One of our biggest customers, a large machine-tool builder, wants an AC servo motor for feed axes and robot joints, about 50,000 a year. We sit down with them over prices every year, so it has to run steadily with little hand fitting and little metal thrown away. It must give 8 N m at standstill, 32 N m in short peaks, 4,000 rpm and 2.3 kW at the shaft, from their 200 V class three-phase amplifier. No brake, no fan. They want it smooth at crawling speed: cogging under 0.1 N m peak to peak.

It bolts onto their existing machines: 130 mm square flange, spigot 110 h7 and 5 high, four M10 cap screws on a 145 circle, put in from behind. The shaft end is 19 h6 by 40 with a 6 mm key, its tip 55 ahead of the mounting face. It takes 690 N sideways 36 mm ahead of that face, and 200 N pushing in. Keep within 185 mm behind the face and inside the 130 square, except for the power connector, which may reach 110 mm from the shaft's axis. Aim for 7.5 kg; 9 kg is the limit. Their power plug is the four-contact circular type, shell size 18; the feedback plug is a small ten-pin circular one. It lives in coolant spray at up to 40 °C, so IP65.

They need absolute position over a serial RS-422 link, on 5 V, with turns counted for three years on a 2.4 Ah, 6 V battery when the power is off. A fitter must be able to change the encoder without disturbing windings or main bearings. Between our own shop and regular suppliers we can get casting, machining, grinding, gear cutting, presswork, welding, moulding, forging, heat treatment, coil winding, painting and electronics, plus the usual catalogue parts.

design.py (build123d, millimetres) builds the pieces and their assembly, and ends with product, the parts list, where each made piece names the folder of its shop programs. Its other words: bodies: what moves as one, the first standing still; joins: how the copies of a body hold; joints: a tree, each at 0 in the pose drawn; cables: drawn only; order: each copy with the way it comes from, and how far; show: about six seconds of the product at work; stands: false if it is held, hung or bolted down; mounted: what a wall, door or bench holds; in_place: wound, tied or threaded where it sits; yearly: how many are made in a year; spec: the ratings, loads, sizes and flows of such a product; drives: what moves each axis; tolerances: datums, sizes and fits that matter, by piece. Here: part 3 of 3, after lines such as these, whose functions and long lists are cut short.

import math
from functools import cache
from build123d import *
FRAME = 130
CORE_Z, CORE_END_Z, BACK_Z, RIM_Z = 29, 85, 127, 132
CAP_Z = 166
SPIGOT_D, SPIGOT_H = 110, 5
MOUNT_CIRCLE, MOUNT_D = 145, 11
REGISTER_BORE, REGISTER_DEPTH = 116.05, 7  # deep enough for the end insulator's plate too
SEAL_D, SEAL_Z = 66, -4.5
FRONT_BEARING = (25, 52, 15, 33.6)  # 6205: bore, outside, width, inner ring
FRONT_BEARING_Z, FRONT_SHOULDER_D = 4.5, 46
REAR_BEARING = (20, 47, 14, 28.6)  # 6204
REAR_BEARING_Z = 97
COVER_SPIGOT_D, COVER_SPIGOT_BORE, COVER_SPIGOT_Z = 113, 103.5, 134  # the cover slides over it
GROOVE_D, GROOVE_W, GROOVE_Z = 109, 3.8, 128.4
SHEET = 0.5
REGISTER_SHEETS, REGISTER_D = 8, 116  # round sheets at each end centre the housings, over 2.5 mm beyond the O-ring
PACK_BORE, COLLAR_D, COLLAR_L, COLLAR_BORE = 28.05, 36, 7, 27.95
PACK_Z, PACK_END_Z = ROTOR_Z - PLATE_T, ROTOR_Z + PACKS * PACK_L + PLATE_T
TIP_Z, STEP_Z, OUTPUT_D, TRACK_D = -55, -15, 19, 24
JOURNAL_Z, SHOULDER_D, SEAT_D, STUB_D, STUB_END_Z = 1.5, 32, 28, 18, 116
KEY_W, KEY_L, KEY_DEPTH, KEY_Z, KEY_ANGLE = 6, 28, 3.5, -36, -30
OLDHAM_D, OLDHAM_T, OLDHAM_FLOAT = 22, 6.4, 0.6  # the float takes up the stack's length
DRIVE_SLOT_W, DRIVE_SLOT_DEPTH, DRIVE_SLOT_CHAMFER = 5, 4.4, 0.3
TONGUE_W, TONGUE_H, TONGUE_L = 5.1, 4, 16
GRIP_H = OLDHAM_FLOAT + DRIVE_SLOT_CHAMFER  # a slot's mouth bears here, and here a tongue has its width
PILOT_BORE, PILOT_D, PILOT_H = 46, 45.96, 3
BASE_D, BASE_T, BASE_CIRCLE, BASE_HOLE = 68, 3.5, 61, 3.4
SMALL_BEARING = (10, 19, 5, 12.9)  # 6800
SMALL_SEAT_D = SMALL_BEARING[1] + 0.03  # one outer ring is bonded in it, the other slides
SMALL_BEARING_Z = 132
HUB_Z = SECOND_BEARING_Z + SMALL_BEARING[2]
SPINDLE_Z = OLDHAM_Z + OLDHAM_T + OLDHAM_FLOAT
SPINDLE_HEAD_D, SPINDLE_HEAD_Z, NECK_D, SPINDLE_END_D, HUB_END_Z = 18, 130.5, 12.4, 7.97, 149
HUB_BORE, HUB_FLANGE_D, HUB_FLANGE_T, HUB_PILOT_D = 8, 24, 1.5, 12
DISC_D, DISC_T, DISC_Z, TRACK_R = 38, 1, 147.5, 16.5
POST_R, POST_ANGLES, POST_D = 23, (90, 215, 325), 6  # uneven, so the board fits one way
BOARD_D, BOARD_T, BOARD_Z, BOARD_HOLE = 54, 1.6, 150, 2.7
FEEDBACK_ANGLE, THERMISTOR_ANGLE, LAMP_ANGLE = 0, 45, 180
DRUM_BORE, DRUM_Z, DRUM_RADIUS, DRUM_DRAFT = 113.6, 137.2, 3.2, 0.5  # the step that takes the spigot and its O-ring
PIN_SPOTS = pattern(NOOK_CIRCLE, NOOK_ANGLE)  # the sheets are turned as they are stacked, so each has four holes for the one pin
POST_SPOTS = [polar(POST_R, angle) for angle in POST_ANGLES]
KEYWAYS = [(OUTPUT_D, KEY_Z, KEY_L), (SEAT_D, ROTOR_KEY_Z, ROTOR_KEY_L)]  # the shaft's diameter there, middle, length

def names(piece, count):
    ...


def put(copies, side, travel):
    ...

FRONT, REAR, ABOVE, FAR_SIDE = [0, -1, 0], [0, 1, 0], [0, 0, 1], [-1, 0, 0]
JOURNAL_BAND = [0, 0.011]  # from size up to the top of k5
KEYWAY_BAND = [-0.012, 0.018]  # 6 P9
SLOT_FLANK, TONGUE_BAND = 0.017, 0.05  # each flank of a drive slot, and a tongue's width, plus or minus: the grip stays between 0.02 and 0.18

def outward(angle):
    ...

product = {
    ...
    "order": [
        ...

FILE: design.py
        put("@rotor", REAR, 86),  # pressed in while a sleeve backs the inner ring through the seal's seat
        put("Circlip-1", FRONT, 62), put("Oil seal-1", FRONT, 58),
        put("@stator", REAR, 108), put("@rear end", REAR, 36), put(names("Tie screw", 4), FRONT, 102),
        put("Grommet-1", REAR, 15), put("Receptacle gasket-1", ABOVE, 5),
        put(["Power receptacle shell-1", "Power receptacle insert-1", *names("Power receptacle contact", 3), "Power receptacle earth contact-1"], ABOVE, 16),
        put(names("Receptacle lock washer", 4), ABOVE, 22), put(names("Receptacle screw, thread lock", 4), ABOVE, 33),
        put("Oldham disc-1", REAR, 16), put("@encoder", REAR, 13), put(names("Encoder screw, thread lock", 4), REAR, 38),
        put("Two-way plug-1", outward(THERMISTOR_ANGLE), 8), put("Feedback plug-1", outward(FEEDBACK_ANGLE), 8),
        put("Cover O-ring-1", REAR, 33), put("@cover", REAR, 34), put(names("Cover screw, thread lock", 4), REAR, 14),
        put("Rating label-1", ABOVE, 5), put("Key-1", outward(KEY_ANGLE), 6),
    ],
    "show": [{"move": {"shaft": 180}, "seconds": 1}, {"move": {"shaft": -90}, "seconds": 1}, {"move": {"shaft": 1350}, "seconds": 3, "steady": True}, {"move": {"shaft": 1440}, "seconds": 1}],
    "tolerances": {
        "Front housing": {"general": "ISO 2768-mK", "datums": [[0, FRAME / 2 - 3, 0], [SPIGOT_D / 2, 0, -2]], "features": [
            {"at": [SPIGOT_D / 2, 0, -2], "size": "h7"}, {"at": [FRONT_BEARING[1] / 2, 0, FRONT_BEARING_Z + 5], "size": "H7", "ra": 0.8},
            {"at": [REGISTER_BORE / 2, 0, CORE_Z - 2], "size": "H7"}, {"at": [SEAL_D / 2, 0, -2], "size": "H8"}]},
        "Rear housing": {"general": "ISO 2768-mK", "datums": [[0, FRAME / 2 - 2, CORE_END_Z], [REGISTER_BORE / 2, 0, CORE_END_Z + 2]], "features": [
            {"at": [REGISTER_BORE / 2, 0, CORE_END_Z + 2], "size": "H7"}, {"at": [REAR_BEARING[1] / 2, 0, REAR_BEARING_Z + 5], "size": "H7", "ra": 0.8},
            {"at": [PILOT_BORE / 2, 0, BACK_Z - 2], "size": "H7", "position": 0.04}, {"at": [GROOVE_D / 2, 0, GROOVE_Z + GROOVE_W / 2], "size": "h9", "ra": 1.6},
            {"at": [COVER_SPIGOT_D / 2, 0, GROOVE_Z - 0.5], "size": "h9"}, {"at": [*PIN_SPOTS[0], CORE_END_Z + 2], "size": "H11", "position": 0.08}]},
        "Register lamination": {"features": [{"at": [REGISTER_D / 2, 0, SHEET / 2], "size": "h7"}]},
        "Shaft": {"general": "ISO 2768-mK", "features": [
            {"at": [OUTPUT_D / 2, 0, KEY_Z], "size": "h6"}, {"at": [TRACK_D / 2, 0, SEAL_Z], "size": "h8", "ra": 0.4},
            {"at": [FRONT_BEARING[0] / 2, 0, FRONT_BEARING_Z + 5], "size": JOURNAL_BAND}, {"at": [REAR_BEARING[0] / 2, 0, REAR_BEARING_Z + 5], "size": JOURNAL_BAND},
            {"at": [SEAT_D / 2, 0, PACK_END_Z + 2], "size": "js6"},
            *[{"at": [0, d / 2 - 2, z + length / 2], "size": KEYWAY_BAND} for d, z, length in KEYWAYS],
            *[{"at": [0, side * DRIVE_SLOT_W / 2, STUB_END_Z - 2], "place": SLOT_FLANK, "ra": 0.8} for side in (1, -1)]]},
        "Rotor collar": {"features": [{"at": [COLLAR_BORE / 2, 0, COLLAR_L / 2], "size": "H7"}]},
        "Encoder base": {"general": "ISO 2768-mK", "datums": [[0, BASE_D / 2 - 3, BACK_Z], [PILOT_D / 2, 0, BACK_Z - 1]], "features": [
            {"at": [PILOT_D / 2, 0, BACK_Z - 1], "size": "h7"}, {"at": [SMALL_SEAT_D / 2, 0, SMALL_BEARING_Z + 2], "size": "JS7", "position": 0.02, "ra": 0.8},
            {"at": [SMALL_BEARING[1] / 2 - 0.6, 0, HUB_Z], "place": 0.05}, {"at": [POST_SPOTS[0][0] + POST_D / 2 - 0.8, POST_SPOTS[0][1], BOARD_Z], "place": 0.05}]},
        "Encoder spindle": {"general": "ISO 2768-fH", "features": [
            {"at": [SMALL_BEARING[0] / 2, 0, SMALL_BEARING_Z + 2], "size": "js6"}, {"at": [SPINDLE_END_D / 2, 0, HUB_Z + 2], "size": "h7"},
            *[{"at": [side * DRIVE_SLOT_W / 2, 0, SPINDLE_Z + 2], "place": SLOT_FLANK, "ra": 0.8} for side in (1, -1)]]},
        "Disc hub": {"general": "ISO 2768-fH", "datums": [[NECK_D / 2 - 0.5, 0, HUB_Z], [HUB_BORE / 2, 0, HUB_Z + 2]], "features": [
            {"at": [HUB_BORE / 2, 0, HUB_Z + 2], "size": "H7"}, {"at": [HUB_FLANGE_D / 2 - 2, 0, DISC_Z], "place": 0.03}]},
        "Encoder cover": {"features": [{"at": [DRUM_BORE / 2, 0, GROOVE_Z + GROOVE_W / 2], "size": [-0.25, 0.25]}]},  # the O-ring's squeeze stays between 16 and 31 %
        "Oldham disc": {"datums": [[0, OLDHAM_D / 2 - 2, 0], [0, -TONGUE_W / 2, -GRIP_H], [-TONGUE_W / 2, 0, OLDHAM_T + GRIP_H]], "features": [
            {"at": [0, TONGUE_W / 2, -GRIP_H], "place": TONGUE_BAND}, {"at": [TONGUE_W / 2, 0, OLDHAM_T + GRIP_H], "place": TONGUE_BAND}]},
    },
    "stands": False,
    "mounted": ["Front housing-1"],
    "spec": {
        "grams": 7500, "volts": 200, "watts": 2300, "ip": 65, "rpm": 4000,
        "size": [FRAME, CAP_Z - TIP_Z, None],
        "mates": [["Front housing-1", f"PCD {MOUNT_CIRCLE}"]],
        "loads": [{"on": "Shaft-1", "newtons": 690, "way": [0, 0, -1], "at": [0, KEY_Z, FRAME / 2]}, {"on": "Shaft-1", "newtons": 200, "way": [0, 1, 0], "at": [0, TIP_Z, FRAME / 2]}],
    },
}
